We keep hearing the same complaint from site electricians and event riggers. Wiring a five-pin 16 A plug takes too long, needs a screwdriver, and half the time the cable anchor is left loose. I want a straight, rewirable 400 V plug that a fitter can wire and close by hand in under three minutes, with no way to forget the anchor. Once closed, it must open only with a tool. We'd sell 200,000 a year, and the factory cost has to stay under €6.

It has to fit every IEC 60309-2 socket, earth at 6 o'clock: shroud 56.1 mm outside, 48.8 inside and 37 deep, four 5 mm pins and a 7 mm earth pin on a 26.5 mm circle, and a 6 mm wide key at the bottom. The socket's lid hooks behind a lug about 38 mm above the axis and 89 mm behind the mouth. Cables are 8 to 17 mm over the sheath, with cores of 1 to 4 mm², solid or flexible. The anchor must hold 80 N of pull and 0.35 Nm of twist. People will yank the plug out with 150 N, and each pin sees 30 N going in. Terminals may warm by 50 K at 16 A. It lives outdoors, so IP54 when mated. Keep it under 75 mm wide, because sockets sit side by side on the boards, under 200 mm long and under 300 g. Use the red 400 V colour code.

We have moulding, pressing, turning and milling, a toolroom and an assembly hall with the usual joining equipment. Outside, we have regular suppliers for castings, sheet metal, springs, rubber, extrusions, plating and standard hardware.

## Design

The brief asks for three things that normally each need a screwdriver: five terminals, a closed housing and a cable anchor. The loads are modest: 150 N through the housing on unplugging, 80 N and 0.35 Nm on the cable, and 30 N on each pin. The hard part is the spread of cables, because the anchor has to follow a sheath from 8 to 17 mm without being adjusted.

I measure x from the shroud's mouth towards the cable. The socket fixes the first 37 mm. Contacts come next, then some room for slack cores, then the anchor and the seal. That ends at 173.2 mm. A 40 mm bend-relief boot would make it 213 mm, over the limit, so there is none.

For the shell I compare die-cast aluminium with polyamide. The grip is about 165 mm round, 125 mm long and 2 mm thick, or 41 cm³. That is 48 g in PA6 and 111 g in aluminium. I estimate the whole plug at 255 g, so an aluminium grip would take it to 318 g, and touchable metal would need bonding to earth. The shells are flame-retardant PA6, moulded, which 200,000 a year easily justifies.

**Five cores, no screwdriver**

Screw terminals are out. Push-in springs suit solid cores, but a flexible 1 mm² core has 32 strands of 0.2 mm. Stripped to 9 mm, they buckle at about 9 N together, far too little to push aside a spring that holds properly. So each terminal gets a lever that opens it first.

The spring is a loop of 0.7 mm stainless strip. One leg rests on the outside of the pin's flat tongue. The other has a window round the tongue, whose bar pulls the core against the inside. A folded lever clears the loop by 0.1 mm. Raised through 90 degrees, its cam reaches 15.5 mm from the axis and presses the loop in by 2.9 mm. The cam passes centre, so the terminal stays open and both hands are free. I estimate 80 N on the cam. Its arm is at most 3 mm and the thumb pushes about 10 mm out, so the thumb needs about 24 N.

The current runs through brass only. The tongue is 3.6 × 1.6 mm, and a groove into which the spring kinks the core leaves 4.7 mm², or 3.4 A/mm² at 16 A. Since the spring carries no current, it can be stainless instead of copper-beryllium, which helps the cost. The pins are turned from free-cutting brass, the tongue is milled, and they are nickel plated.

A glass-filled carrier holds each contact in a pocket of its own. A pin plate closes the pockets from the front and forms the shroud's floor. One 2.9 mm tapping screw pulls the two together with a 2 mm ledge of the front housing between them. Plugging-in force goes through the tongue's tip into the carrier.

**One turn that closes and clamps**

Over-centre clips at the sides need about 8 mm each: 64.6 + 16 = 80.6 mm, too wide. A threaded gland must close by 4.5 mm on the radius. On a 30 degree cone that takes 7.8 mm of travel, or 2.6 turns at 3 mm pitch, and a fitter can stop halfway. That is exactly the complaint.

I choose a 90 degree bayonet, with springs that are already wound. Two jaws sit in a cage in the grip, held open by two cranks on a sleeve. Dogs couple the sleeve to the front housing, so it stands still while the grip turns. After the first 30 degrees the cranks start to let the jaws down onto the cable. Closing the plug is what clamps the cable, so the anchor can't be forgotten.

Each jaw is an eccentric with a 90 degree V, pivoted 16 mm from the axis. The clear diameter is √2 × (16 − 9.7 cos θ − 2.3), with θ from 25 to 86 degrees: 6.9 to 18.4 mm. Gear teeth keep the jaws in step. They are set half a tooth apart on the two sides, so both jaws come from one mould.

The jaw spring is 1.7 mm wire with 10.75 turns, which gives 258 N mm per radian. A quarter turn of preload gives 405 N mm. On a 17 mm cable it is about 650 N mm, and the V touches 9.5 mm ahead of the pivot and 10 mm below it. At a friction of 0.3, which the V raises to 0.42, a pull rolls the jaws tighter: 2 × 0.42 × 650 / (9.5 − 0.42 × 10) ≈ 103 N. Twist is worst at 8 mm. There the flanks of each V bear with about 115 N together, and 2 × 0.42 × 115 × 4 mm is 0.39 Nm, now with a bare friction of 0.42.

The bayonet has two lugs of 50 degrees, 2.8 mm thick. Unplugging puts 75 N on each, 1.3 mm from its root: 98 N mm on a section of 21.5 × 2.8 mm, or 3.5 MPa. The lugs hook behind a red ring that also carries the colour code. The ring is ultrasonically welded to the grip, which saves screws and seals the seam. The weld has about 220 mm², so 150 N means 0.7 MPa.

A sprung slide snaps behind a catch on the front housing and bars the way back. A 2.5 mm screwdriver, pushed in parallel to the cable, moves it 2.6 mm against about 14 N.

**Keeping water out**

An O-ring between ring and flange is squeezed from 2 to 1.6 mm, 20 percent. A smaller one on the slide's stem goes from 1.5 to 1.15 mm, 23 percent. At the cable, a soft membrane has two tear-out rings, so its hole suits the sheath. The snap-on tail cap squeezes its rim from 2.5 to 2 mm.

**Making and assembling it**

The plastic pieces are injection moulded, with draft and with insides that open towards their cores; only the acetal sleeves inside the jaw springs are sawn from tube. The terminal springs are stamped and formed from strip, and the jaw springs are coiled. O-rings, the screw and the 3 × 32 mm dowels are bought.

Springs go onto pins; levers and contacts go into the carrier from the front. The carrier enters the housing from behind, the plate goes over the pins, and the screw is driven. For the rear half, jaws, springs and dowels go into the cage, then cage, sleeve and latch into the grip. The ring is welded on, and O-ring, membrane and cap follow. The sleeve must be cocked to its open stop with a pegged mandrel before the halves first meet.

**Check against the brief**

The model that follows still has the present jaw and terminal springs; both hold up its release.

- Socket fit: the shroud's outside (56.1 mm) and depth (37 mm), the pins (5 and 7 mm on a 26.5 mm circle) and the lug (38.3 mm high, rear face at 89.4) are met. The bore is 48.8 mm at the floor, but draft widens it to 49.6 mm at the mouth, which must be checked against the standard's tolerance. The key stands 3 mm above the rim, as is usual, because one of 5 mm may not enter every socket. Its height must still be checked against the standard, and the key tried in sockets and gauges.
- Width 64.6 mm and length 173.2 mm: met.
- Mass: about 255 g estimated, to be weighed. That is under 300 g, but over the 206 g in the spec, which is the mass of a similar plug with screw terminals.
- Sheaths of 8 to 17 mm: met; the narrowest passage is 17.6 mm, and the jaws close to 6.9 mm.
- Cores: I estimate 3.2 mm of opening. A solid 4 mm² core is 2.3 mm; flexible ones are to be tested, and so is the hold on 1 mm², where the loop is bent least.
- Pull: 103 N calculated at a friction of 0.3, to be tested.
- Twist: 0.39 Nm only if the jaws' ribs bite well enough for a friction of 0.42. At 0.3 it would be 0.28 Nm, a miss, so this is tested first. 0.35 / 0.28 = 1.25, so the jaw springs must become some 30 percent stronger. That gives a bare 0.36 Nm, so the twist is tested again with them; their stress and room have to be worked out, and opening will get stiffer.
- 150 N on the housing and 30 N on the pins: low stresses, to be tested. On a pin, 30 N means 6.4 MPa at the tongue's groove and 5.2 MPa under its tip.
- 50 K, IP54, the standard's clearances and the three minutes: to be tested.
- Opening only with a tool: the latch bars the turn, but its strength against a forced turn is to be tested. Red code: met.
- €6: not costed, which must be done before release. Stainless terminal springs, one jaw mould, four equal phase pins and the welded ring serve it.

Some weak spots remain, and all of them are still open. The clamp resists a push far less than a pull: the cable slides inward at about 34 to 40 N, depending on its size. Unless a push proves harmless to cores and terminals, the jaws' teeth must bite that way too. On a 17 mm cable the jaws bite with an estimated 43 degrees of turn still to go, which the slack cores must absorb; their room for it has to be worked out. Opening winds the jaw springs again and takes an estimated 3.5 Nm, or some 4.6 Nm once they are 30 percent stronger; if that is too stiff by hand, the cranks need a gentler ramp. The terminal springs work at high stress. That can't stay, because a loop that takes a set leaves its core loose and hot: it must be reshaped for less stress at full opening and tested for lost force, which may cost room in the carrier. And the fitter must still tear out the right ring and cut the earth core longer, so that it pulls out last. Nothing on the plug tells him so yet; a marking or instructions must.

design.py (build123d, millimetres) builds the pieces and their assembly, and ends with product, the parts list, where each made piece names the folder of its shop programs. Its other words: bodies: what moves as one, the first standing still; joins: how the copies of a body hold; joints: a tree, each at 0 in the pose drawn; after: joints that move first; holds_by: the pair that keeps a setting, or hand, or load; flexible: thin and springy; stops: copies that meet at the end of a range; couples: gears, screws, belts and cables; followers: pushed along until they touch; springs: their two ends; order: each copy with the way it comes from, and how far; show: about six seconds of the product at work; stands: false if it is held, hung or bolted down; comes_out: pulls right out; flexes: a piece that bends as the hinge; limbs: a latch, tab or flap that bends as part of its piece; yearly: how many are made in a year; spec: the ratings, loads, sizes and flows of such a product; turn: leaves its place by turning; tools: tool points with their payload. Part 1 of 2:

FILE: design.py
"""Five-pole 16 A 400 V industrial plug with spring terminals and a quarter-turn grip that lets two sprung jaws close on the cable."""
from functools import cache
from math import acos, cos, degrees, radians, sin, tan

from build123d import *


# x runs from the shroud's mouth to the cable entry; angles about x count from the top.
CUT, DRAFT, PLAY = Mode.SUBTRACT, 0.6, 0.2
FRONT, REAR, CORNERS = (-1, 0, 0), (1, 0, 0), [(1, 1), (1, -1), (-1, 1), (-1, -1)]

# Mating face: IEC 60309-2, 16 A, 3P+N+E, earth at 6 h
RIM_R, MOUTH_R, BORE_R, FLOOR_X = 56.1 / 2, 24.8, 48.8 / 2, 37  # the bore widens to the mouth for draft
PIN_CIRCLE_R, POLES = 26.5 / 2, [180 + 72 * k for k in range(5)]
PHASE, EARTH = (5, 8, 1), (7, 9, 0)  # pin diameter (h11 as plated), collar diameter, x of the tip
TIP_R, KEY_W, KEY_L, KEY_R, KEY_WALL = 1, 6, 11, 31, 1.9

# Front housing, ring and collar
RIM_L, SHROUD_R, BEAD_X, TAB_R = 4.7, 27, 32.4, 37.2
LABEL_X, LABEL, LABEL_DEPTH = 19.5, (27.5, 22), 0.25
FLANGE_X, RING_X, GRIP_X, COLLAR_X = 36.5, 38.4, 42.2, 48.2
FLANGE = (32.3, 13.6, 30.5, 30.5, 13.6, 32.3)  # crown height, upper corner y z, side corner y z, half width
LEDGE_X, LEDGE_R, CARRIER_X, SEAT_R, INDEX_W, INDEX_R = 39.5, 21.3, 41.5, 22.5, 3, 20
SPIGOT_R, SPIGOT_X, NECK_X, LUG_R, LUG_X = 24.7, 47.2, 39.7, 27, 45  # bayonet
SKIRT_R, WELD_L, WELD_BEAD = 29.2, 1.2, 0.3  # ultrasonic shear joint: radius, depth and interference
TURN, LUGS, LUG_ARC, POST_ARC, DOGS, DOG_ARC = 90, (110, 290), 50, 6, (110, 325), 15
JOINT_SEAL, GROOVE_W, GROOVE_DEPTH = (56, 2), 2.7, 1.4  # O-ring bore and cord; it holds the lugs against the ring

# Grip: x, then the section as for FLANGE
BODY = [(53.8, 26.3, 13, 25, 26, 13.5, 27.8), (72, 26.2, 13, 25, 25.8, 13.5, 27.2), (90, 25.9, 12.8, 24.8, 25.6, 13.4, 26.8),
        (108, 25.7, 12.6, 24.7, 25.5, 13.3, 26.6), (122, 24.9, 12.4, 24.1, 24.9, 12.8, 25.9), (135, 22.7, 11.8, 22.1, 22.9, 11.4, 23.8),
        (146, 18.9, 10.3, 18.3, 19.2, 9.5, 20)]
TAIL = [(148.5, 14.8, 9.4, 14.1, 15.4, 8.6, 15.7), (168, 14.5, 9.3, 13.9, 15.2, 8.4, 15.6)]
CAP = [TAIL[1], (172.3, 14.1, 9, 13.5, 15, 8.2, 15.4), (173.2, 13.3, 8.6, 12.7, 14.2, 7.8, 14.6)]
TAIL_X, CAP_X, END_X = TAIL[0][0], CAP[0][0], CAP[-1][0]
SCOOP = [(55.6, 27.4), (103, 22.4), (126.5, 21.7), (140.5, 20.2)]  # x and radius of its floor
RIB_X, RIB_PITCH, RIB_W, RIB_TOPS = 110, 5.5, 2.1, (26.2, 26, 25.6, 24.9, 23.9, 22.6)
WINDOW_X, WINDOW_L, WINDOW_H, WINDOW_Z = 163.8, 4.3, 4.1, 3.05
FIELD_X, FIELD, POINTER_X, PANEL, FLUTE_X = 83, (57, 23), 94, (16.5, 32, 14.4), 165.5
HOOD_X, HORN_X, HORN_END, HORN_Z = 74.5, 84, 89.4, 38.3  # latch hood, and the lug for the socket's lid
HOOD = [(47, 10.9, 10.4, 6.6, 32.27), (84.5, 8, 6.9, 3.9, 31.9)]  # x, half widths at foot, shoulder and roof, height
ROOM = [(49.4, 24.5, 12.1, 22.9, 23.5, 12.9, 25.7, 23.1, 11), (56, 24.4, 12, 22.8, 23.3, 12.9, 25.2, 22.7, 10.8),
        (103, 23.8, 11.9, 22.2, 22, 13, 20.1, 18.2, 8.6), (116, 23.2, 11.7, 22, 21.6, 12.8, 19.7, 18, 8.4),
        (127, 21.9, 10.5, 20.6, 20.6, 12, 19, 17.6, 7.8), (137, 19.7, 9.6, 18.4, 18.8, 10.3, 18, 16.9, 7),
        (145.5, 16.2, 8.5, 15, 16, 8.4, 16.5, 15.8, 6)]  # inside, with the flank's corner y z
ENTRY_R, TAIL_BORE_R, SEAL_T, SEAL_SQUEEZE, SEAL_BEAD, ARM_Y, BARB = 9.3, 12, 2.5, 0.5, 1.2, 12.8, 0.8
MEMBRANE_T, TEAR_T, SEAL_BORES = 1, 0.3, (7.4, 9.8, 12.8)  # for sheaths from 8, from 10.5 and from 13.5 to 17

# Latch
SLIDE_Z, SLIDE_H, SLIDE_W, SLIDE_END, STROKE, CATCH_Y, PIP_D = 28.8, 3, 11.6, 72, 2.6, 1.5, 1.6
STEM_Z, STEM_D, STEM_END, STEM_BORE, STEM_SEAL, GLAND_D, GLAND_L = 27.6, 2.6, 85, 3.4, (2.5, 1.5), 5.8, 1.15
LATCH_WIRE, LATCH_OUTER, LATCH_FITTED, LATCH_FREE = 0.5, 3, 14, 18

# Terminals, by x and distance from the axis
COLLAR_L, TONGUE_W, TONGUE_IN, TONGUE_OUT, TONGUE_X = 2, 3.6, 9.8, 11.4, 69
KINK_X, KINK_W, KINK_DEPTH = 65.2, 2, 0.3  # groove across the tongue, into which the spring kinks the wire
STRIP_T, BOW_W, LEG_W, BEND_R, BOW_X, TAPER_X, KNEE_X = 0.7, 14, 6, 2.8, 47.5, 60.5, 63.5
BOW_Z, BAR_Z, BAR_W, BAR_CORNER = TONGUE_OUT + STRIP_T + BEND_R, TONGUE_IN + KINK_DEPTH, 1.8, 1.4
TOE_X, TOE_END, TOE_W, EYE_W, EYE_ARC = 64.8, 67.3, 3.2, 3.8, 30  # the window runs EYE_ARC into the knee
CARRIER_R, POCKET_X, CARRIER_END, POCKET_OUT, POCKET_W = 22.4, 67.5, 70, 21.2, 6.8
POCKET_FLOOR = [(2.2, 4), (POCKET_W / 2, 5.8)]
WIRE_R, THROAT_D, SOCKET_D, SOCKET_END, WIRE_STOP_X = 8.3, 3.2, 5, 74.5, 60
LEVER_X, LEVER_R, LEVER_T, LEVER_L, NOSE_L, LEVER_SWING, TRUNNION_D, TRUNNION_L = 63, 19.7, 2.4, 13, 3, 90, 2, 8.8
PRONG_L, PRONG_Y, DETENT = 15, 3.1, 0.35
FINGER_X = LEVER_X - TRUNNION_D / 2 - 0.1
SCREW_D, SCREW_L, SCREW_X, WEB_T, BOSS_R = 2.9, 13, 52.4, 2, 3

# Cable clamp
SLEEVE_X, CONE_X, JOURNAL_X, SLEEVE_END, JOURNAL_R, SLEEVE_BORE_R, RIB_R = SPIGOT_X + PLAY, 64, 99, 102, 18.3, 16.4, 11.5
CRANK_IN, CRANK_OUT, CRANK_END, DWELL, CRANK_FLAT = 15.5, 18.2, 108, 30, 0.2
JAW_X, JAW_Z, JAW_SWING, JAW_Y, SECTOR_Y, HUB_R, PIVOT_D, PIVOT_L = 114, 16, 61, 13, 11, 3.5, 3, 32
MODULE, BACKLASH = 1.6, 0.2
TOOTH = 180 * MODULE / JAW_Z  # degrees from tooth to tooth
CAM_THROW, CAM_AT, CAM_R, WAIST_Y, CAM_TOP = 9.7, 25, 2.3, 1, 6  # an eccentric V of 90 degrees: from the pivot, and its radius at the apex
CAM_RIBS, POINT_PITCH, POINT_DEPTH = range(15, -61, -15), 1.4, 0.5
COIL_WIRE, COIL_D, COIL_TURNS, COIL_PITCH, CAGE_LEG, JAW_LEG, ARBOR_D = 1.7, 9.7, 10.75, 1.8, 19, 10, 7.5
COIL_Y, COIL_R, ARBOR_L, ARBOR_BORE = COIL_TURNS * COIL_PITCH / 2, (COIL_D + COIL_WIRE) / 2, 2 * (SECTOR_Y - PLAY), PIVOT_D + 0.1
CAGE_R, CHEEK_Y, CHEEK_T, WALL_Z, WALL_T, GUIDE_R, SEAT_X, SEAT_Z = 19.7, 13.2, 2.4, 12, 3.6, 8.8, 130.5, 5.5
KEEPER_Y = PIVOT_L / 2 + 0.5
KEEPER = [(JAW_X - 10, KEEPER_Y + 4, 0.6), (JAW_X - 3, KEEPER_Y, 0.7), (JAW_X + 20, KEEPER_Y - 0.25, 0.95)]  # rib beside a pivot's end: x, y of its crest, half thickness
CAGE_BORE = [(JOURNAL_X + PLAY, JOURNAL_R + 0.25), (CRANK_END + 0.5, JOURNAL_R + 0.15)]
OPENED = (Pos(JAW_X, 0, JAW_Z) * Rot(0, JAW_SWING, 0)).inverse()  # the plug's frame, from a jaw that is wide open


def across(x):
    return Plane.YZ.offset(x)


def lengthwise(y):
    return Plane.XZ.offset(-y)


def turned(profile, start=0, arc=360, mode=Mode.ADD, blend=0):
    """Revolves (x, radius) corners about the plug's axis."""
    with BuildSketch(Plane.XZ.rotated((start, 0, 0))) as section:
        Polygon(*profile, align=None)
        if blend:
            fillet(section.vertices(), blend)
    revolve(section.sketch, Axis.X, arc, mode=mode)


def band(x0, x1, r0, r1, start=0, arc=360, mode=Mode.ADD):
    turned([(x0, r0), (x1, r0), (x1, r1), (x0, r1)], start, arc, mode)


def rod(x0, x1, d, y=0, z=0, taper=0, mode=Mode.ADD):
    with BuildSketch(lengthwise(y)) as section, Locations((0, z)):
        Polygon((x0, 0), (x1, 0), (x1, d / 2 - (x1 - x0) * tan(radians(taper))), (x0, d / 2), align=None)
    revolve(section.sketch, Axis((0, y, z), REAR), mode=mode)


def outline(x, corners, mirrored=True):
    """A face across the axis from (y, z) corners, which are those of one side if it is mirrored."""
    corners = corners + [(-y, z) for y, z in reversed(corners) if mirrored]
    return Face(Wire.make_polygon([(x, y, z) for y, z in corners]))


def octagon(x, high, y1, z1, y2, z2, wide, *flank):
    """The housing's section of eight crowned facets; inside the grip the flanks stand in."""
    crown = (y2 - y1) ** 2 / 340
    y3, z3 = flank or (y2, z2)
    edges = []
    for s in (1, -1):
        edges += [Edge.make_three_point_arc((x, -y1, s * z1), (x, 0, s * high), (x, y1, s * z1)),
                  Edge.make_three_point_arc((x, s * y3, z3), (x, s * wide, 0), (x, s * y3, -z3))]
        for t in (1, -1):
            edges.append(Edge.make_three_point_arc((x, s * y1, t * z1), (x, s * ((y1 + y2) / 2 + crown), t * ((z1 + z2) / 2 + crown)), (x, s * y2, t * z2)))
            if flank:
                edges.append(Edge.make_line((x, s * y2, t * z2), (x, s * y3, t * z3)))
    return Face(Wire(edges))


def tab(x):
    return outline(x, [(7.5, -31), (4.6, -TAB_R)])


def key_hollow():
    with BuildPart() as part:  # cores the key out from below
        with BuildSketch(Plane.XY.offset(-KEY_R)), Locations((KEY_L / 2, 0)):
            Rectangle(KEY_L - 2 * KEY_WALL, KEY_W - 2 * KEY_WALL)
        extrude(amount=KEY_R - SHROUD_R, taper=1)
    return part.part


def make_front_housing():
    with BuildPart() as label:
        with BuildSketch(Plane.XZ), Locations((LABEL_X, 0)):
            RectangleRounded(*LABEL, 1.5)
        extrude(amount=RIM_R)
        band(0, FLANGE_X, 0, SHROUD_R - LABEL_DEPTH, mode=CUT)
    with BuildPart() as part:
        turned([(0, 0), (0, RIM_R - 0.2), (0.2, RIM_R), (RIM_L, RIM_R), (RIM_L + 0.2, SHROUD_R), (FLANGE_X - 0.4, SHROUD_R), (FLANGE_X, SHROUD_R + 0.4),
                (FLANGE_X, LUG_R + 0.1), (NECK_X, LUG_R + 0.05), (NECK_X, SPIGOT_R), (SPIGOT_X, SPIGOT_R - 0.15), (SPIGOT_X, 0)])
        extrude([octagon(FLANGE_X, *FLANGE), tab(FLANGE_X)], RING_X - PLAY - FLANGE_X, dir=REAR)
        for start in (-60, 120):  # beads that centre the shroud in the socket
            turned([(BEAD_X - 1.2, SHROUD_R - 1), (BEAD_X - 0.4, RIM_R), (BEAD_X + 0.4, RIM_R), (BEAD_X + 1.2, SHROUD_R - 1)], start, 120, blend=0.4)
        band(RIM_L - 1, 14, SHROUD_R - 1, RIM_R - 0.15, 167, 26)  # pad under the key
        with BuildSketch(across(0)), Locations((0, 3.5 - KEY_R)):
            RectangleRounded(KEY_W, 7, 1)
        extrude(amount=KEY_L)
        add([label.part, key_hollow()], mode=CUT)
        for start in LUGS:
            band(GRIP_X, LUG_X, SEAT_R, LUG_R, start, LUG_ARC)
        with BuildSketch(Plane.XY.offset(SEAT_R)):  # ramped catch for the locking slide
            Polygon((LUG_X, CATCH_Y), (LUG_X, -2), (SPIGOT_X - 0.5, -6), (SPIGOT_X, -6), (SPIGOT_X, CATCH_Y), align=None)
        extrude(amount=LUG_R - SEAT_R + 1)
        band(LUG_X, SPIGOT_X, LUG_R, SKIRT_R, -20, 40, CUT)
        turned([(0, 0), (0, MOUTH_R), (FLOOR_X, BORE_R), (FLOOR_X, SEAT_R + 0.3), (LEDGE_X, SEAT_R + 0.2), (LEDGE_X, LEDGE_R), (CARRIER_X, LEDGE_R),
                (CARRIER_X, SEAT_R), (SPIGOT_X, SEAT_R + 0.1), (SPIGOT_X, 0)], mode=CUT)
        extrude(outline(LEDGE_X, [(INDEX_W / 2, SEAT_R + 1), (INDEX_W / 2, INDEX_R)]), 5, dir=REAR, taper=DRAFT)  # keys the carrier
        for start in DOGS:
            band(LUG_X, SPIGOT_X, LEDGE_R, LUG_R, start - 1, DOG_ARC + 2, CUT)
    return part.part


def weld_step(bead):
    """The seam between ring and grip, which runs all round and arches over the latch"""
    with BuildPart() as part:
        with BuildSketch(across(GRIP_X)):
            Circle(SKIRT_R + bead)
            with Locations((0, SLIDE_Z - 2)):
                SlotCenterToCenter(8.4, 2 * (3.9 + bead))
        extrude(amount=WELD_L)
    return part.part


def make_voltage_ring():
    seal_r, bore_r, gap_r, weld_x = JOINT_SEAL[0] / 2 + 0.4, SPIGOT_R + 0.3, LUG_R + 0.3, GRIP_X + WELD_L
    with BuildPart() as part:
        extrude(octagon(RING_X, *FLANGE), GRIP_X - RING_X, dir=REAR, taper=DRAFT)
        loft([tab(RING_X), tab(RING_X + 1.5), outline(GRIP_X, [(7.4, -31), (6.5, -32.8)])], ruled=True)
        add(weld_step(WELD_BEAD))  # the bead melts as the ring sinks into the grip
        band(GRIP_X, weld_x, 0, gap_r, mode=CUT)
        extrude(outline(GRIP_X, [(SLIDE_W / 2 + PLAY, z) for z in (SEAT_R, SLIDE_Z + PLAY)]), WELD_L, dir=REAR, mode=CUT)  # room for the slide's nose
        turned([(weld_x, gap_r), (weld_x, SKIRT_R - 0.1), (SPIGOT_X, SKIRT_R - 0.2), (SPIGOT_X, gap_r + 0.1)], 20 - POST_ARC, 320 + 2 * POST_ARC)  # pilot skirt
        turned([(RING_X, 0), (RING_X, gap_r), (NECK_X + PLAY, gap_r), (NECK_X + PLAY, bore_r - 0.1), (GRIP_X, bore_r), (GRIP_X, 0)], mode=CUT)
        with BuildSketch(across(RING_X)):  # the O-ring's groove, with nibs that pinch its cord
            Circle(seal_r + GROOVE_W)
            Circle(seal_r, mode=CUT)
            with PolarLocations(seal_r + GROOVE_W, 8):
                Circle(0.9, mode=CUT)
        extrude(amount=GROOVE_DEPTH, mode=CUT)
        gap = [(RING_X, SEAT_R), (RING_X, gap_r - 0.1), (GRIP_X, gap_r), (GRIP_X, SEAT_R)]
        turned(gap, -5 - TURN, 21, CUT)  # passes the catch, so the grip fits one way only
        for start in LUGS:
            turned(gap, start - TURN, LUG_ARC + 1.5, CUT)
            with BuildSketch(Plane.XY.rotated((start - TURN + LUG_ARC + 5, 0, 0)).offset(SEAT_R)):  # ramp that draws the seal tight
                Polygon((GRIP_X, -3), (GRIP_X, 3), (GRIP_X - 0.8, 3), align=None)
            extrude(amount=LUG_R + 0.1 - SEAT_R, mode=CUT)
            band(GRIP_X, SPIGOT_X, bore_r, gap_r + 0.5, start - TURN - POST_ARC, POST_ARC)  # open stop, which also keeps the sleeve in
            band(GRIP_X, LUG_X - 0.3, bore_r, gap_r + 0.5, start + LUG_ARC, POST_ARC)  # closed stop
        rod(GRIP_X, weld_x, LATCH_OUTER, z=SLIDE_Z)  # seats the slide spring
        rod(weld_x, weld_x + 2, PIP_D, z=SLIDE_Z)
    return part.part


def scoops():
    """What the finger scoops and the grooves between their ribs take from the flanks."""
    start, end = SCOOP[0][0], SCOOP[-1][0]
    with BuildPart() as part:
        extrude(outline(start, [(17, 4.2), (29, 14.2), (29, -14.2), (17, -4.2)], False), end - start, dir=REAR)
        fillet(part.edges().group_by(Axis.X)[-1].filter_by(Axis.Z, reverse=True), 1.5)
        turned([(start, 0), *SCOOP, (end, 0)], mode=CUT)
        with BuildSketch():
            with Locations(*[(RIB_X + k * RIB_PITCH, top) for k, top in enumerate(RIB_TOPS)]):
                Trapezoid(RIB_W + 0.6, 9, 88, align=(Align.CENTER, Align.MAX))
            with BuildLine():  # the scoop sweeps up into the first rib
                rise = RadiusArc((RIB_X - 11, 21), (RIB_X - RIB_W / 2, RIB_TOPS[0] - 0.1), -11)
                Polyline(rise @ 1, (RIB_X, 17), (RIB_X - 11, 17), rise @ 0)
            make_face()
        revolve(axis=Axis((0, -35, 0), (1, 0, 0)), mode=CUT)
        mirror(about=Plane.XZ)
    return part.part


def hood():
    """The latch's hood, which ends in the lug that the socket's lid hooks behind."""
    with BuildPart() as hollows:  # in each side of the lug, round the stem's tube
        with BuildSketch(lengthwise(12)):
            Polygon((HOOD_X, 23), (HORN_END - 1.4, 23), (HORN_END - 1.4, HORN_Z - 1.1), (HORN_X + 1, HORN_Z - 1.1), (HORN_X + 1, 30.5), (HOOD_X, 30.5), align=None)
        extrude(amount=11, taper=DRAFT)
        rod(HOOD_X, HORN_END, 6.8, z=SLIDE_Z, mode=CUT)
        extrude(outline(HOOD_X, [(2.7, 22), (2.7, SLIDE_Z)]), HORN_END - HOOD_X, dir=REAR, mode=CUT)
        mirror(about=Plane.XZ)
    with BuildPart() as part:
        for x, foot, side, edge, top in HOOD:
            with BuildSketch(across(x)):
                with BuildLine():
                    roof = ThreePointArc((edge, top - edge ** 2 / 104), (0, top), (-edge, top - edge ** 2 / 104))
                    Polyline(roof @ 1, (-side, 29.6), (-foot, 24), (foot, 24), (side, 29.6), roof @ 0)
                make_face()
        loft()
        horn = [(3.6, 31), (2.6, HORN_Z - 0.5), (1.8, HORN_Z)]
        extrude(outline(HORN_X, [(4.6, 25), (4.4, 29.3), *horn]), HORN_END - HORN_X, dir=REAR)
        loft([outline(76, [(0.6, 31), (0.5, 31.4), (0.3, 31.6)]), outline(HORN_X, horn)])
        add(hollows, mode=CUT)
    return part.part


def cap_keys(play, end_play=0):
    """The four corner tabs of the tail that enter the cap's rim."""
    with BuildPart() as part:
        with BuildSketch(across(CAP_X)):
            for angle in (42, -42):
                Rectangle(40, 4 + 2 * play, rotation=angle)
            Circle(13.5, mode=CUT)
        extrude(amount=1.8 + end_play)
        if not play:
            loft([octagon(*row) for row in CAP[:2]], mode=Mode.INTERSECT)
    return part.part


def slide_section(x, play):
    play -= (x - GRIP_X) * tan(radians(DRAFT))
    y, z = SLIDE_W / 2 + play, SLIDE_H / 2 + play
    return outline(x, [(y, SLIDE_Z - z), (y, SLIDE_Z), (y - z, SLIDE_Z + z)])


@cache
def grip_room():
    """The grip's inside with the slide's channel"""
    with BuildPart() as part:
        loft([octagon(*row) for row in ROOM], ruled=True)
        turned([(GRIP_X, 0), (GRIP_X, SKIRT_R), (SLEEVE_X, SKIRT_R - 0.1), (SLEEVE_X, LUG_R + 0.1), (ROOM[0][0], LUG_R), (ROOM[0][0], 0)])
        band(ROOM[-1][0], TAIL_X, 0, ENTRY_R + 0.5)
        loft([slide_section(x, PLAY) for x in (GRIP_X, SLIDE_END)])
        rod(SLIDE_END, HORN_END, STEM_BORE, z=STEM_Z, taper=0.5)  # for a screwdriver of 2.5
        with BuildSketch(across(SLIDE_END)), Locations((0, STEM_Z - 3)):  # passes the stem's seal, and ties the channel's core to the main one
            SlotCenterToCenter(6, GLAND_D, rotation=90)
        extrude(amount=GRIP_X + WELD_L - SLIDE_END, taper=-0.4)
        add(weld_step(0))
        ribs = [(SEAT_Z, [(SEAT_X, 12.5, 0.9), (TAIL_X, 12, 1.1)]),  # these key the cage and take the cable's pull
                (JAW_Z, KEEPER)]  # these centre the jaws' pivots as the cage goes in, and keep them in both cheeks
        for s, z, rows in [(s, t * z, rows) for z, rows in ribs for s, t in CORNERS]:
            loft([outline(x, [(s * y, z - h), (s * 22, z - h), (s * 22, z + h), (s * y, z + h)], False) for x, y, h in rows], ruled=True, mode=CUT)
    return part.part


@cache
def tail_room():
    """The tail's bore with ways for the cap's arms"""
    with BuildPart() as part:
        turned([(TAIL_X, 0), (TAIL_X, TAIL_BORE_R), (CAP_X, TAIL_BORE_R + 0.3), (CAP_X, 0)])
        band(TAIL_X - SEAL_BEAD - PLAY, TAIL_X, TAIL_BORE_R - SEAL_BEAD - 0.1, TAIL_BORE_R)  # groove for the seal's bead
        loft([outline(x, [(y, -z), (y, z)]) for x, y, z in [(154, ARM_Y + 0.1, 5.4), (CAP_X, ARM_Y + 0.25, 5.6)]])
    return part.part


def make_grip():
    with BuildPart() as field:  # low panel on top, with a pointer in two steps toward the screwdriver hole
        with BuildSketch(Plane.XY.offset(24)), Locations((FIELD_X, 0)):
            RectangleRounded(*FIELD, 1.5)
        extrude(amount=3)
        loft([Pos(0, 0, 0.2) * octagon(*row) for row in BODY], mode=Mode.INTERSECT)
        plinth = [(0, 0), (4, 3.8), (21.5, 3.8), (21.5, 0)]
        screwdriver = [(2, 0), (2, 0.4), (4, 1.3), (4.6, 0.7), (9.5, 0.7), (9.5, 1.8), (18.5, 1.8), (18.5, 0)]
        for half, height in [(plinth, 1.3), (screwdriver, 1.7)]:
            with BuildSketch(Plane((POINTER_X, 0, 25)).rotated((0, 1, 0))):
                Polygon(*half, align=None)
                mirror(about=Plane.XZ)
            extrude(amount=height)
    with BuildPart() as part:
        loft([octagon(GRIP_X, *FLANGE), octagon(COLLAR_X, *FLANGE), octagon(*BODY[0])], ruled=True)
        loft([octagon(*row) for row in BODY])
        loft([octagon(*row) for row in [BODY[-1], *TAIL]], ruled=True)
        add([hood(), field.part, cap_keys(0)])
        with Locations((TAIL_X - 0.2, 0)):  # side panels of the tail
            Box(*PANEL, align=(Align.MIN, Align.CENTER, Align.CENTER))
        add(scoops(), mode=CUT)
        for turn in (0, 180):  # windows for the cap's barbs
            with BuildSketch(Plane.XZ.rotated((turn, 0, 0)).offset(TAIL_BORE_R)), Locations(*[(WINDOW_X - WINDOW_L / 2, z) for z in (WINDOW_Z, -WINDOW_Z)]):
                Rectangle(WINDOW_L, WINDOW_H)
            extrude(amount=5, taper=-DRAFT, mode=CUT)
        flute = [(TAIL_X, 10.4, 9.5), (FLUTE_X - 2, 10.4, 9.5), (FLUTE_X, 12.6, 11.7)]
        for s, t in CORNERS:  # flutes in the tail's corners
            loft([outline(x, [(s * y, t * z), (s * 17, t * 8.8), (s * 10, t * 16)], False) for x, y, z in flute], ruled=True, mode=CUT)
        add([grip_room(), tail_room()], mode=CUT)
    return part.part


def barb_windows():
    """Openings in the cap's end face behind the barbs"""
    rows = [(WINDOW_X, ARM_Y, ARM_Y + BARB + 0.1, 5.05), (END_X, ARM_Y - 0.15, ARM_Y + BARB + 0.25, 5.2)]
    return [Solid.make_loft([outline(x, [(s * y0, -z), (s * y1, -z), (s * y1, z), (s * y0, z)], False).outer_wire() for x, y0, y1, z in rows]) for s in (1, -1)]


def make_tail_cap():
    floor_x, tube_x, arm_x = END_X - 2, TAIL_X + SEAL_T - SEAL_SQUEEZE, WINDOW_X - 3.8
    with BuildPart() as part:
        loft([octagon(*row) for row in CAP], ruled=True)
        loft([octagon(CAP_X, 13, 8.4, 12.3, 14, 7.7, 14.2), octagon(floor_x, 12.8, 8.3, 12.1, 13.9, 7.6, 14.1)], mode=CUT)
        add(cap_keys(0.1, PLAY), mode=CUT)
        split(bisect_by=across(CAP_X + PLAY))  # the seam lets the barbs pass their windows' edges; the seal presses them back
        turned([(tube_x, 0), (tube_x, 11.3), (floor_x, 11.6), (floor_x, 0)])  # presses the seal's rim
        turned([(tube_x, 0), (tube_x, ENTRY_R + 0.3), (floor_x, ENTRY_R), (END_X, ENTRY_R + 1.2), (END_X, 0)], mode=CUT)
        for s in (1, -1):  # a flat on the tube, and the snap arm over it
            for mode, rows in [(CUT, [(tube_x, 10.5, ARM_Y, 6.2), (floor_x, 10.7, ARM_Y, 6)]), (Mode.ADD, [(arm_x, 11.8, ARM_Y, 4.85), (floor_x, 11.65, ARM_Y + 0.1, 5)])]:
                loft([outline(x, [(s * y0, -z), (s * y1, -z), (s * y1, z), (s * y0, z)], False) for x, y0, y1, z in rows], mode=mode)
            with BuildSketch(Plane.XY.offset(WINDOW_Z), Plane.XY.offset(-WINDOW_Z)):
                Polygon((arm_x, s * ARM_Y), (WINDOW_X, s * ARM_Y), (WINDOW_X, s * (ARM_Y + BARB)), (WINDOW_X - 1, s * (ARM_Y + BARB)), align=None)
            extrude(amount=WINDOW_H / 2 - 0.35, both=True)
        add(barb_windows(), mode=CUT)
    return part.part


def make_cable_seal():
    """A flat membrane whose inner rings are torn out to suit the cable; a bead locks its rim in the grip"""
    rim_r, bead_r, front, back = TAIL_BORE_R - 0.1, TAIL_BORE_R - SEAL_BEAD, (SEAL_T - MEMBRANE_T) / 2, (SEAL_T + MEMBRANE_T) / 2
    with BuildPart() as part:
        turned([(front, SEAL_BORES[0] / 2), (front, ENTRY_R), (0, ENTRY_R + 0.5), (0, bead_r), (-SEAL_BEAD, bead_r), (-SEAL_BEAD, rim_r), (SEAL_T, rim_r),
                (SEAL_T, ENTRY_R + 0.3), (back, ENTRY_R), (back, SEAL_BORES[0] / 2)])
        for d in SEAL_BORES[1:]:
            turned([(back, d / 2 - 0.6), (front + TEAR_T, d / 2 - 0.25), (front + TEAR_T, d / 2), (back, d / 2 + 0.1)], mode=CUT)
    return part.part


def make_locking_slide():
    """Its hook stands beside the spigot's catch until a screwdriver pushes the stem forward"""
    nose_x, seat_x = GRIP_X + STROKE, GRIP_X + WELD_L + LATCH_FITTED
    with BuildPart() as part:
        loft([slide_section(x, 0) for x in (nose_x, SLIDE_END)])
        with BuildSketch(Plane.XY.offset(SPIGOT_R + PLAY)):  # hook
            Polygon((nose_x, CATCH_Y + 2 * PLAY), (SPIGOT_X - PLAY, CATCH_Y + 2 * PLAY), (SPIGOT_X - PLAY, 4.2), (SPIGOT_X - 1, 5.6), (nose_x, 5.6), align=None)
        extrude(amount=3)
        extrude(outline(nose_x, [(SLIDE_W, SLIDE_Z), (SLIDE_W, 31)]), WELD_L + PLAY, dir=REAR, mode=CUT)  # passes under the weld's arch
        extrude(outline(nose_x, [(LATCH_OUTER / 2 + PLAY, LUG_R), (LATCH_OUTER / 2 + PLAY, 31)]), seat_x - nose_x, dir=REAR, mode=CUT)
        rod(seat_x - 8.5, seat_x, PIP_D, z=SLIDE_Z)  # guides the spring
        extrude(outline(SLIDE_END, [(GLAND_D / 2, LUG_R), (GLAND_D / 2, 31)]), GLAND_L, dir=FRONT, mode=CUT)
        rod(SLIDE_END - 3, SLIDE_END - GLAND_L, GLAND_D - 0.6, z=STEM_Z)  # the spring presses this shoulder's O-ring onto the channel's end
        rod(SLIDE_END - GLAND_L, STEM_END, STEM_D, z=STEM_Z, taper=DRAFT)
    return part.part


def pin(d, collar_d, tip_x):
    """The origin is on the collar's front face."""
    with BuildPart() as part:
        band(tip_x - CARRIER_X, 0, 0, d / 2)
        fillet(part.edges().filter_by(GeomType.CIRCLE).sort_by(Axis.X)[0], TIP_R)
        band(0, COLLAR_L, 0, collar_d / 2)
        extrude(outline(0, [(TONGUE_W / 2, TONGUE_IN - PIN_CIRCLE_R), (TONGUE_W / 2, TONGUE_OUT - PIN_CIRCLE_R)]), TONGUE_X - CARRIER_X, dir=REAR)
        with Locations((KINK_X + KINK_W / 2 - CARRIER_X, 0, TONGUE_IN - PIN_CIRCLE_R)):
            Box(KINK_W, TONGUE_W, 2 * KINK_DEPTH, mode=CUT)
    return part.part


def make_phase_pin():
    return pin(*PHASE)


def make_earth_pin():
    return pin(*EARTH)


def make_terminal_spring():
    """A loop that rests on the pin's tongue and pulls the wire against it with its window; it is widest where it bends most"""
    r = BEND_R + STRIP_T / 2
    with BuildPart() as part:
        with BuildSketch(Plane.XZ):
            with BuildLine():
                rest = Line((TOE_X, BOW_Z - r), (BOW_X, BOW_Z - r))
                bow = JernArc(rest @ 1, rest % 1, r, -180)
                back = Line(bow @ 1, (KNEE_X, BOW_Z + r))
                knee = JernArc(back @ 1, back % 1, r, -90)
                Line(knee @ 1, (KNEE_X + r, BAR_Z - BAR_W))
            trace(line_width=STRIP_T)
        extrude(amount=BOW_W / 2, both=True)
        with BuildSketch():  # both legs narrow away from the bow
            Polygon((BOW_X, BOW_W / 2), (TAPER_X, LEG_W / 2), (POCKET_X, LEG_W / 2), (POCKET_X, BOW_W / 2), align=None)
            mirror(about=Plane.XZ)
        extrude(amount=POCKET_OUT, both=True, mode=CUT)
        chamfer(part.edges().filter_by(Axis.X).group_by(Axis.Z)[0], BAR_CORNER)
        with BuildSketch(Plane.XZ), Locations((KNEE_X, BOW_Z)):  # window for tongue and wire
            Polygon(*[Vector(x, 0).rotate(Axis.Z, EYE_ARC) for x in (r + 1, r - 1)], (r - 1, BAR_Z - BOW_Z), (r + 1, BAR_Z - BOW_Z), align=None)
        extrude(amount=EYE_W / 2, both=True, mode=CUT)
        extrude(outline(TOE_X, [(TOE_W / 2, TONGUE_OUT), (TOE_W / 2, TONGUE_OUT + STRIP_T)]), TOE_END - TOE_X, dir=REAR)
    return part.part


def make_terminal_lever():
    """Raised, its cam opens the spring and passes centre"""
    with BuildPart() as part:
        with BuildSketch(Plane.XZ):
            with Locations((-NOSE_L / 2, 0)):  # cam
                SlotCenterToCenter(NOSE_L, LEVER_T)
            Polygon((0, -0.9), (LEVER_L - 4, -0.9), (LEVER_L, -0.2), (LEVER_L, LEVER_T / 2), (0, LEVER_T / 2), align=None)
            with Locations((LEVER_L - 3, LEVER_T / 2 + 0.3)), GridLocations(1.6, 0, 3, 1):  # finger grooves
                Circle(0.6, mode=CUT)
        extrude(amount=PRONG_Y - PLAY, both=True)
        for s in (1, -1):  # notches for the plate's prongs, which keep it folded when a wire holds the spring down
            extrude(outline(-1.3, [(s * (PRONG_Y - 0.7), 0), (s * PRONG_Y, 0.9), (s * PRONG_Y, -0.9)], False), NOSE_L + 1, dir=FRONT, mode=CUT)
        Cylinder(TRUNNION_D / 2, TRUNNION_L, rotation=(90, 0, 0))
    return part.part


def bow_plan(margin):
    """What lies within a margin of a spring's bow and tapered legs, seen from outside."""
    side = [(CARRIER_X, BOW_W / 2 + margin + 0.1), (BOW_X, BOW_W / 2 + margin), (TAPER_X + 2, LEG_W / 2 + margin - 0.6)]
    return Solid.extrude(Face(Wire.make_polygon(side + [(x, -y) for x, y in reversed(side)])), (0, 0, 23))


@cache
def carrier_pockets():
    with BuildPart() as pocket:
        groove, half = TRUNNION_L / 2 + 0.35, TRUNNION_D / 2 + 0.3
        extrude(outline(CARRIER_X, [(BOW_W, TONGUE_OUT - 0.3), (BOW_W, LEVER_R - 0.2)]), POCKET_X - CARRIER_X, dir=REAR, taper=DRAFT)  # the bow lifts as it is pressed
        add(bow_plan(PLAY), mode=Mode.INTERSECT)
        extrude(outline(CARRIER_X, [*POCKET_FLOOR, (POCKET_W / 2, POCKET_OUT)]), POCKET_X - CARRIER_X, dir=REAR, taper=DRAFT)
        extrude(outline(CARRIER_X, [(groove, LEVER_R - half), (groove, LEVER_R + half)]), LEVER_X + TRUNNION_D / 2 + 0.1 - CARRIER_X, dir=REAR, taper=DRAFT)
        extrude(outline(POCKET_X, [(TONGUE_W / 2 + 0.1, TONGUE_IN - 0.05), (TONGUE_W / 2 + 0.1, TONGUE_OUT + 0.1)]), TONGUE_X - POCKET_X, dir=REAR)  # bears the tongue's tip, and the push of plugging in
    return [Rot(angle, 0, 0) * pocket.part for angle in POLES]


def pin_places():
    """y, z and sizes of each pin, earth first."""
    return [(-PIN_CIRCLE_R * sin(radians(angle)), PIN_CIRCLE_R * cos(radians(angle)), PHASE if k else EARTH) for k, angle in enumerate(POLES)]


def make_contact_carrier():
    """Five towers, each with a pocket for a pin, its spring and its lever"""
    with BuildPart() as tower:
        add(bow_plan(1.5))
        extrude(outline(CARRIER_X, [(2, 0), (5, 6.5), (5, 16), (6.2, 17), (6.2, 23)]), CARRIER_END - CARRIER_X, dir=REAR, taper=DRAFT)
        loft([outline(x, [(w, LEVER_R - 0.9), (w, 24)]) for x, w in [(LEVER_X - LEVER_T / 2, 3.05), (CARRIER_END, 3.15)]], mode=CUT)  # its ends stop the lever
        rod(CARRIER_END, SOCKET_END, SOCKET_D + 2.2, z=WIRE_R, taper=DRAFT)  # socket that shrouds the core's insulation
        with BuildSketch(Plane.XZ), Locations((0, WIRE_R)):  # wire funnel
            Polygon((POCKET_X, 0), (SOCKET_END, 0), (SOCKET_END, SOCKET_D / 2 + 0.05), (CARRIER_END + 1, SOCKET_D / 2), (CARRIER_END - 0.4, THROAT_D / 2), (POCKET_X, THROAT_D / 2), align=None)
        revolve(axis=Axis((0, 0, WIRE_R), REAR), mode=CUT)
    with BuildPart() as part:
        band(CARRIER_X, CARRIER_X + 3, 0, SEAT_R)
        for angle in POLES:
            add(tower, rotation=(angle, 0, 0))
        turned([(CARRIER_X, 0), (CARRIER_X, CARRIER_R), (CONE_X, CARRIER_R - 0.25), (SOCKET_END, 21), (SOCKET_END, 0)], mode=Mode.INTERSECT)
        add(carrier_pockets(), mode=CUT)
        for y, z, (_, collar_d, _) in pin_places():
            rod(CARRIER_X, CARRIER_X + COLLAR_L + PLAY, collar_d + PLAY, y, z, mode=CUT)
        turned([(CARRIER_X, 0), (CARRIER_X, BOSS_R + 0.1), (SCREW_X - WEB_T, BOSS_R), (SCREW_X - WEB_T, 1.6), (SCREW_X, 1.6), (SCREW_X, BOSS_R), (CARRIER_END, BOSS_R + 0.2), (CARRIER_END, 0)], mode=CUT)
        extrude(outline(CARRIER_X, [((INDEX_W + PLAY) / 2, z) for z in (INDEX_R - PLAY, SEAT_R)]), 3, dir=REAR, mode=CUT)  # keyway
    return part.part


def make_pin_plate():
    """The shroud's floor: it guides the pins and traps their collars"""
    with BuildPart() as finger:  # closes the grooves in front of a lever's trunnions
        w, half = TRUNNION_L / 2 - 0.1, TRUNNION_D / 2 - PLAY
        extrude(outline(LEDGE_X, [(w, LEVER_R - half), (w, LEVER_R + half)]), FINGER_X - LEDGE_X, dir=REAR, taper=DRAFT)
        fork = [(PRONG_Y, -2), (PRONG_Y, -0.65), (PRONG_Y - PLAY - DETENT, 0), (PRONG_Y, 0.65), (PRONG_Y, 2)]  # two sprung prongs, each with a rib
        extrude(outline(FINGER_X, [(y, LEVER_R + z) for y, z in fork]), PRONG_L, dir=FRONT, taper=DRAFT, mode=CUT)
        with Locations((FINGER_X, 0, LEVER_R)):
            Box(1, 2 * PRONG_Y + 0.1, 4, mode=CUT)
    with BuildPart() as stop:  # plugs a pocket under the pin's collar, and stops the wire's end
        w, top = POCKET_W / 2 - 0.1, PIN_CIRCLE_R - EARTH[1] / 2 - 0.1
        extrude(outline(LEDGE_X, [*[(y - 0.1, z + 0.15) for y, z in POCKET_FLOOR], (w, top)]), BOW_X - LEDGE_X, dir=REAR, taper=DRAFT)
        extrude(outline(BOW_X, [(w - 0.2, top - 2.6), (w - 0.2, top - 0.2)]), WIRE_STOP_X - BOW_X, dir=REAR, taper=DRAFT)
        extrude(outline(LEDGE_X, [(2, 0), (2, PIN_CIRCLE_R)]), CARRIER_X - PLAY - LEDGE_X, dir=REAR)
    with BuildPart() as part:
        band(FLOOR_X, LEDGE_X, 0, SEAT_R)
        for angle in POLES:
            add([finger.part, stop.part], rotation=(angle, 0, 0))
        for y, z, (d, collar_d, _) in pin_places():
            rod(LEDGE_X, CARRIER_X, collar_d, y, z)
            rod(FLOOR_X, CARRIER_X, d + PLAY, y, z, mode=CUT)
        rod(LEDGE_X, SCREW_X - WEB_T, 2 * BOSS_R, taper=DRAFT)
        rod(SCREW_X - SCREW_L - 0.6, SCREW_X, 2.25, taper=-DRAFT, mode=CUT)
    return part.part


def make_drive_sleeve():
    """Dogged to the front housing, it stands still while the grip turns"""
    flange_x, ring_x, rib_end = ROOM[0][0] - PLAY, JOURNAL_X - 3.6, JOURNAL_X - 1.2
    at = lambda r, angle: Vector(0, r).rotate(Axis.Z, angle)
    with BuildPart() as crank:  # holds a jaw's paddle up for the first third of the closing turn; its flat is the open sleeve's detent
        with BuildSketch(across(CRANK_END)) as section:
            with BuildLine():
                back = RadiusArc(at(CRANK_OUT, 14), at(CRANK_OUT, -DWELL), CRANK_OUT)
                belly = RadiusArc(at(CRANK_IN, 14), at(CRANK_IN, -DWELL - 8), CRANK_IN)
                Line(back @ 0, belly @ 0)
                Line(back @ 1, belly @ 1)
            make_face()
            fillet(section.vertices().sort_by(Axis.X)[-2:], 0.5)
            split(bisect_by=Plane.XZ.offset(CRANK_FLAT - CRANK_OUT))
        extrude(amount=ring_x + 0.5 - CRANK_END, taper=-DRAFT)
    with BuildPart() as part:
        turned([(SLEEVE_X, 22.8), (SLEEVE_X, LUG_R - PLAY), (flange_x, LUG_R - PLAY), (flange_x, 24.2), (CONE_X, 24), (JOURNAL_X, 20.2), (JOURNAL_X, JOURNAL_R + 0.05),
                (SLEEVE_END, JOURNAL_R), (SLEEVE_END, SLEEVE_BORE_R), (rib_end, SLEEVE_BORE_R - 0.05),
                (rib_end, RIB_R), (ring_x + 0.4, RIB_R + 0.1), (ring_x, 18.5), (ring_x - 1, 19.3), (CONE_X, 22.65)])  # an inner rib keeps the end round under the cranks
        for start in DOGS:
            band(LUG_X + PLAY, SLEEVE_X, 22.9, LUG_R - 0.3, start, DOG_ARC)
        chamfer(part.edges().filter_by(GeomType.LINE).group_by(Axis.X)[0], 0.8)  # leads the dogs into the spigot's notches
        rod(SLEEVE_X, flange_x, GLAND_D + 2 * PLAY, z=STEM_Z, mode=CUT)  # passes the latch's stem
        for angle in (TURN, TURN + 180):
            add(crank, rotation=(angle, 0, 0))
    return part.part


def flank(r):
    """Half the angle of an involute tooth at radius r."""
    involute = lambda a: degrees(tan(a) - a)
    return TOOTH / 4 - degrees(BACKLASH / 4 / JAW_Z) + involute(radians(20)) - involute(acos(min(1, JAW_Z * cos(radians(20)) / r)))


def on_jaw(r, angle):
    """A place on the closed upper jaw, from its pivot. Angles count forward from the cable's side."""
    return Vector(0, -r).rotate(Axis.Z, -angle)


TEETH = {1: [TOOTH * (-0.25 - k) for k in range(4)], -1: [TOOTH * (-0.75 - k) for k in range(3)]}  # half a tooth apart, so that like jaws mesh
WALL_X = JAW_X + on_jaw(JAW_Z + MODULE, TEETH[1][-1] - flank(JAW_Z + MODULE)).X  # the empty clamp stops with its last tooth on the cage


def cam_room():
    """What a jaw's cam may fill: inside the cranks, and under the spring."""
    inside = OPENED * Solid.extrude(outline(0, [(SECTOR_Y, -200), (SECTOR_Y, 10.4), (7.5, 13.2), (2.8, 14.9)]), (200, 0, 0))
    return inside.split(Plane.XY.offset(-CAM_TOP), Keep.BOTTOM)


def leg_pocket():
    """Seats the spring's short leg in the cam."""
    with BuildPart() as part:
        with BuildSketch(Plane.XY.offset(-JAW_LEG - 0.4)), Locations((COIL_R, SECTOR_Y)):
            Rectangle(COIL_WIRE + 0.4, COIL_WIRE + 0.8, align=Align.MAX)
        with BuildSketch(), Locations((COIL_R, SECTOR_Y)):
            Rectangle(COIL_WIRE + 0.6, COIL_WIRE + 1, align=Align.MAX)
        loft()
    return part.part


def jaw_cam():
    """Two cones of pointed saw teeth, which centre the cable and which a pull rolls tighter."""
    centre = on_jaw(CAM_THROW, CAM_AT)
    saw = [on_jaw(1, 35), *[on_jaw(r, a + ahead) for a in CAM_RIBS for r, ahead in [(0.92, 4), (1, 0)]], on_jaw(2, -135), on_jaw(2, 120)]
    rows = [(WAIST_Y + k * POINT_PITCH / 2, k % 2 * POINT_DEPTH) for k in range(11)] + [(JAW_Y, 0)]
    rows = [(-y, dip) for y, dip in reversed(rows)] + rows
    with BuildPart() as part:
        loft([lengthwise(y) * Face(Wire.make_polygon([centre + p * (CAM_R + abs(y) - dip) for p in saw])) for y, dip in rows], ruled=True)
        with BuildSketch(Plane.XZ), Locations(centre + Vector(2.1, 0)):  # stiffens the waist, clear of the cable
            Circle(3.1)
            Polygon((0, -0.3), (3.1, -0.3), (3.4, 4), (0, 4), align=None)
        extrude(amount=SECTOR_Y / 2, both=True)
        with BuildSketch():  # the rim passes the other jaw's rim and teeth
            Polygon((0, -JAW_Y), (13.3, -JAW_Y), (15.7, -5), (15.7, 5), (13.3, JAW_Y), (0, JAW_Y), align=None)
        revolve(axis=Axis.Y, mode=Mode.INTERSECT)
        add(cam_room(), mode=Mode.INTERSECT)
        add(leg_pocket(), mode=CUT)
    return part.part


def make_cable_jaw():
    """Two toothed sectors, bridged by the cam and by the paddle that a crank lifts"""
    root, base, tip = JAW_Z - 1.25 * MODULE, JAW_Z * cos(radians(20)), JAW_Z + MODULE
    with BuildPart() as part:
        for side, teeth in TEETH.items():
            with BuildSketch(lengthwise(side * SECTOR_Y)):
                with BuildLine():
                    front = Polyline((10, -2), (1.6, 3), (-2.2, 2.6), (-6.6, -1.8), (-6.6, -5.4), (-3.6, -4.4), (4.3, -8.8))  # the crank passes through its notch
                    last = front @ 1
                    for a in teeth:
                        rise, fall = [Spline(*[on_jaw(r, a + way * flank(r)) for r in (base, JAW_Z, JAW_Z + MODULE / 2, tip)]) for way in (1, -1)]
                        Polyline(last, on_jaw(root, a + flank(base)), rise @ 0)
                        Line(rise @ 1, fall @ 1)
                        last = Line(fall @ 0, on_jaw(root, a - flank(base))) @ 1
                    Line(last, front @ 0)
                make_face()
                Circle(HUB_R)
                Circle((PIVOT_D + 0.15) / 2, mode=CUT)
            extrude(amount=JAW_Y - SECTOR_Y, dir=(0, side, 0))
        add(jaw_cam())
        for y, toe, top in [(-JAW_Y, -8.8, (-5.9, -0.3)), (0, -11, (-6.3, 3.4)), (JAW_Y, -8.8, (-5.9, -0.3))]:  # paddle
            with BuildSketch(lengthwise(y)) as section:
                sole = abs(y) * tan(radians(DRAFT)) - 6.05
                Polygon((toe, sole), (-5.4, sole), top, align=None)
                fillet(section.vertices(), 1)
        loft(ruled=True)
    return part.part


def cage_rooms():
    """Between the cheeks: the middle draws forward, the channels above and below it rearward."""
    rooms = [(-WALL_Z, WALL_Z, [(SLEEVE_END, CHEEK_Y + 0.3), (WALL_X, CHEEK_Y)])]
    rooms += [(s * WALL_Z, s * 22, [(SLEEVE_END, CHEEK_Y - 0.05), (WALL_X + WALL_T + 1, CHEEK_Y + 0.25)]) for s in (1, -1)]
    return [Solid.make_loft([outline(x, [(y, z0), (y, z1)]).outer_wire() for x, y in rows]) for z0, z1, rows in rooms]


def make_jaw_cage():
    """Two cheeks for the jaws' pivots, between the sleeve's bearing ring and a wall that guides the cable"""
    front_x, end_x = JOURNAL_X + PLAY, WALL_X + WALL_T
    with BuildPart() as part:
        band(front_x, SLEEVE_END, 0, CAGE_R)
        cheeks = [(front_x, 18.5), (JAW_X + 3, 18), (end_x, 13.5)]
        loft([outline(x, [(CHEEK_Y - 1, -z - 2.5), (CHEEK_Y + CHEEK_T - (x - JAW_X) / 80, -z), (CHEEK_Y + CHEEK_T - (x - JAW_X) / 80, z), (CHEEK_Y - 1, z + 2.5)]) for x, z in cheeks], ruled=True)
        add(cage_rooms(), mode=CUT)
        turned([(front_x, 0), *CAGE_BORE, (CAGE_BORE[1][0], 0)], mode=CUT)
        band(WALL_X, end_x, 0, GUIDE_R, mode=CUT)
        with BuildSketch(across(WALL_X)), PolarLocations(0, 2), Locations((-COIL_Y, JAW_Z - COIL_R)):  # seats for the springs' long legs
            Rectangle(COIL_WIRE + 0.5, 3, align=(Align.CENTER, Align.MIN))
        extrude(amount=WALL_T, mode=CUT)
        with BuildSketch(across(SEAT_X)), GridLocations(30.6, 2 * SEAT_Z, 2, 2):  # notches for the grip's ribs
            Rectangle(6, 2.1)
        extrude(amount=4, mode=CUT)
        with Locations((JAW_X, 0, JAW_Z), (JAW_X, 0, -JAW_Z)):  # the pivots slip in, and the grip's ribs keep them there
            Cylinder((PIVOT_D + 0.1) / 2, 40, rotation=(90, 0, 0), mode=CUT)
    return part.part


def make_jaw_spring():
    """A torsion spring round the jaw's pivot, wound tighter as the jaw opens"""
    with BuildPart() as part:
        with BuildLine() as wire:
            coil = Helix(COIL_PITCH, 2 * COIL_Y, COIL_D / 2, center=(0, 0, -COIL_Y))
            leg = Line(coil @ 0 - (0, CAGE_LEG, 0), coil @ 0)
            Line(coil @ 1, coil @ 1 + (JAW_LEG, 0, 0))
        with BuildSketch(Plane(leg @ 0, z_dir=leg % 0)):
            Circle(COIL_WIRE / 2)
        sweep(path=wire.wire(), is_frenet=True)
    return part.part


def make_spring_arbor():
    """Centres a jaw's spring on the pivot"""
    with BuildPart() as part:
        Cylinder(ARBOR_D / 2, ARBOR_L)
        Hole(ARBOR_BORE / 2)
    return part.part


def make_slide_spring():
    with BuildPart() as part:
        with BuildSketch():
            Circle(LATCH_OUTER / 2)
            Circle(LATCH_OUTER / 2 - LATCH_WIRE, mode=CUT)
        extrude(amount=LATCH_FITTED)
    return part.part


def make_carrier_screw():
    with BuildPart() as part:
        Cylinder(SCREW_D / 2, SCREW_L, align=(Align.CENTER, Align.CENTER, Align.MAX))
        Cylinder(2.75, 2.4, align=(Align.CENTER, Align.CENTER, Align.MIN))
        fillet(part.edges().sort_by(Axis.Z)[-1], 1)
        with Locations((0, 0, 2.4)):
            Box(3.1, 0.7, 2.6, mode=CUT)
            Box(0.7, 3.1, 2.6, mode=CUT)
    return part.part


def make_jaw_pivot():
    with BuildPart() as part:
        Cylinder(PIVOT_D / 2, PIVOT_L, align=(Align.CENTER, Align.CENTER, Align.MIN))
        chamfer(part.edges().filter_by(GeomType.CIRCLE), 0.3)
    return part.part


def make_o_ring(bore, cord):
    with BuildPart() as part:
        Torus((bore + cord) / 2, cord / 2)
    return part.part

PLUG = Pos(0, 0, TAB_R)
POLE = [PLUG * Rot(angle, 0, 0) for angle in POLES]
JAWS = [PLUG * Rot(turn, 0, 0) * Pos(JAW_X, 0, JAW_Z) for turn in (0, 180)]
COILS = [place * Plane((0, 0, 0), x_dir=(0, 0, -1), z_dir=(0, 1, 0)).location for place in JAWS]

if __name__ == "__main__":
    phase_pin, spring, lever = make_phase_pin(), make_terminal_spring(), make_terminal_lever()
    jaw, pivot, jaw_spring, arbor = make_cable_jaw(), make_jaw_pivot(), make_jaw_spring(), make_spring_arbor()
    along_x = Rot(0, 90, 0)
    assembly = Compound(children=[
        PLUG * make_front_housing(),  # Front housing-1
        PLUG * make_pin_plate(),  # Pin plate-1
        PLUG * make_contact_carrier(),  # Contact carrier-1
        PLUG * Pos(SCREW_X, 0, 0) * along_x * make_carrier_screw(),  # Carrier screw-1
        POLE[0] * Pos(CARRIER_X, 0, PIN_CIRCLE_R) * make_earth_pin(),  # Earth pin-1
        *[pole * Pos(CARRIER_X, 0, PIN_CIRCLE_R) * phase_pin for pole in POLE[1:]],  # Phase pin
        *[pole * spring for pole in POLE],  # Terminal spring
        *[pole * Pos(LEVER_X, 0, LEVER_R) * lever for pole in POLE],  # Terminal lever
        PLUG * make_grip(),  # Grip-1
        PLUG * make_voltage_ring(),  # Voltage ring-1
        PLUG * Pos(RING_X + (GROOVE_DEPTH - PLAY) / 2, 0, 0) * along_x * make_o_ring(*JOINT_SEAL),  # Joint seal-1
        PLUG * make_locking_slide(),  # Locking slide-1
        PLUG * Pos(GRIP_X + WELD_L, 0, SLIDE_Z) * along_x * make_slide_spring(),  # Slide spring-1
        PLUG * Pos(SLIDE_END - GLAND_L / 2, 0, STEM_Z) * along_x * make_o_ring(*STEM_SEAL),  # Stem seal-1
        PLUG * make_drive_sleeve(),  # Drive sleeve-1
        PLUG * make_jaw_cage(),  # Jaw cage-1
        *[place * jaw for place in JAWS],  # Cable jaw
        *[place * Pos(0, 0, -PIVOT_L / 2) * pivot for place in COILS],  # Jaw pivot
        *[place * jaw_spring for place in COILS],  # Jaw spring
        *[place * arbor for place in COILS],  # Spring arbor
        PLUG * Pos(TAIL_X, 0, 0) * make_cable_seal(),  # Cable seal-1
        PLUG * make_tail_cap(),  # Tail cap-1
    ])

BLACK, PALE = "#2b2b2d plastic", "#d9d9d4 plastic"
# Spring tempers: terminal strip EN 10151 +C1700, slide wire EN 10270-3 hard drawn, jaw wire EN 10270-1 DH, phosphated and oiled.
MADE = {
    "Front housing": ("PA6 V0", BLACK), "Grip": ("PA6 V0", BLACK), "Tail cap": ("PA6 V0", BLACK), "Voltage ring": ("PA6 V0", "#cc3432 plastic"),
    "Pin plate": ("PA6-GF30 V0", PALE), "Contact carrier": ("PA6-GF30 V0", PALE), "Terminal lever": ("PA6-GF30 V0", "#b08a45 plastic"),
    "Earth pin": ("brass C360", "nickel"), "Phase pin": ("brass C360", "nickel"), "Terminal spring": ("stainless spring steel 301", "stainless steel"),
    "Locking slide": ("PA6-GF30 V0", PALE), "Slide spring": ("stainless steel 304", "stainless steel"), "Drive sleeve": ("PA6-GF30 V0", "#55585c plastic"),
    "Jaw cage": ("PA6-GF30", "#55585c plastic"), "Cable jaw": ("PA6-GF30", PALE), "Spring arbor": ("acetal (POM)", PALE),
    "Jaw spring": ("spring steel", "blackened steel"), "Cable seal": ("TPE", "black rubber")}  # TPE of 40 Shore A
FIVE = range(1, 6)
PINS = ["Earth pin-1", *[f"Phase pin-{k}" for k in range(1, 5)]]
SPRINGS, LEVERS = [f"Terminal spring-{k}" for k in FIVE], [f"Terminal lever-{k}" for k in FIVE]
PRONGS = [(f"prong {k}{end}", LEVERS[k - 1], (pole * Pos(FINGER_X - PRONG_L, s * (PRONG_Y + 0.4), LEVER_R)).position, pole.z_axis.direction * s)
          for k, pole in zip(FIVE, POLE) for end, s in [("a", 1), ("b", -1)]]  # name, lever, root, axis
PULL, UNLOCKED = 45, {"latch": STROKE, "twist": TURN}


def put(copies, way, travel):
    return {"put": copies, "from": way, "travel": travel}


product = {
    "name": "CEE plug 16 A, 5-pole, 400 V",
    "yearly": 200000,
    "pieces": {
        **{name: {"folder": name.lower().replace(" ", "_"), "material": material, "finish": finish, "flexible": name == "Terminal spring"}
           for name, (material, finish) in MADE.items()},
        "Carrier screw": {"bought": f"TAPPING {SCREW_D}x{SCREW_L}"},
        "Jaw pivot": {"bought": f"ISO2338 {PIVOT_D}x{PIVOT_L}"},
        "Joint seal": {"bought": "ORING {}x{} 40 Shore A, PTFE-coated".format(*JOINT_SEAL), "material": "silicone"},
        "Stem seal": {"bought": "ORING {}x{} 40 Shore A".format(*STEM_SEAL), "material": "silicone"}},
    "bodies": {
        "front": ["Front housing-1"], "sleeve": ["Drive sleeve-1"],
        "grip": ["Grip-1", "Voltage ring-1", "Joint seal-1", "Slide spring-1", "Jaw cage-1", "Cable seal-1", "Tail cap-1",
                 *[f"{name}-{k}" for name in ("Jaw pivot", "Jaw spring", "Spring arbor") for k in (1, 2)]],
        "slide": ["Locking slide-1", "Stem seal-1"], "upper jaw": ["Cable jaw-1"], "lower jaw": ["Cable jaw-2"],
        **{f"lever {k}": [LEVERS[k - 1]] for k in FIVE}, **{f"loop {k}": [SPRINGS[k - 1]] for k in FIVE}},
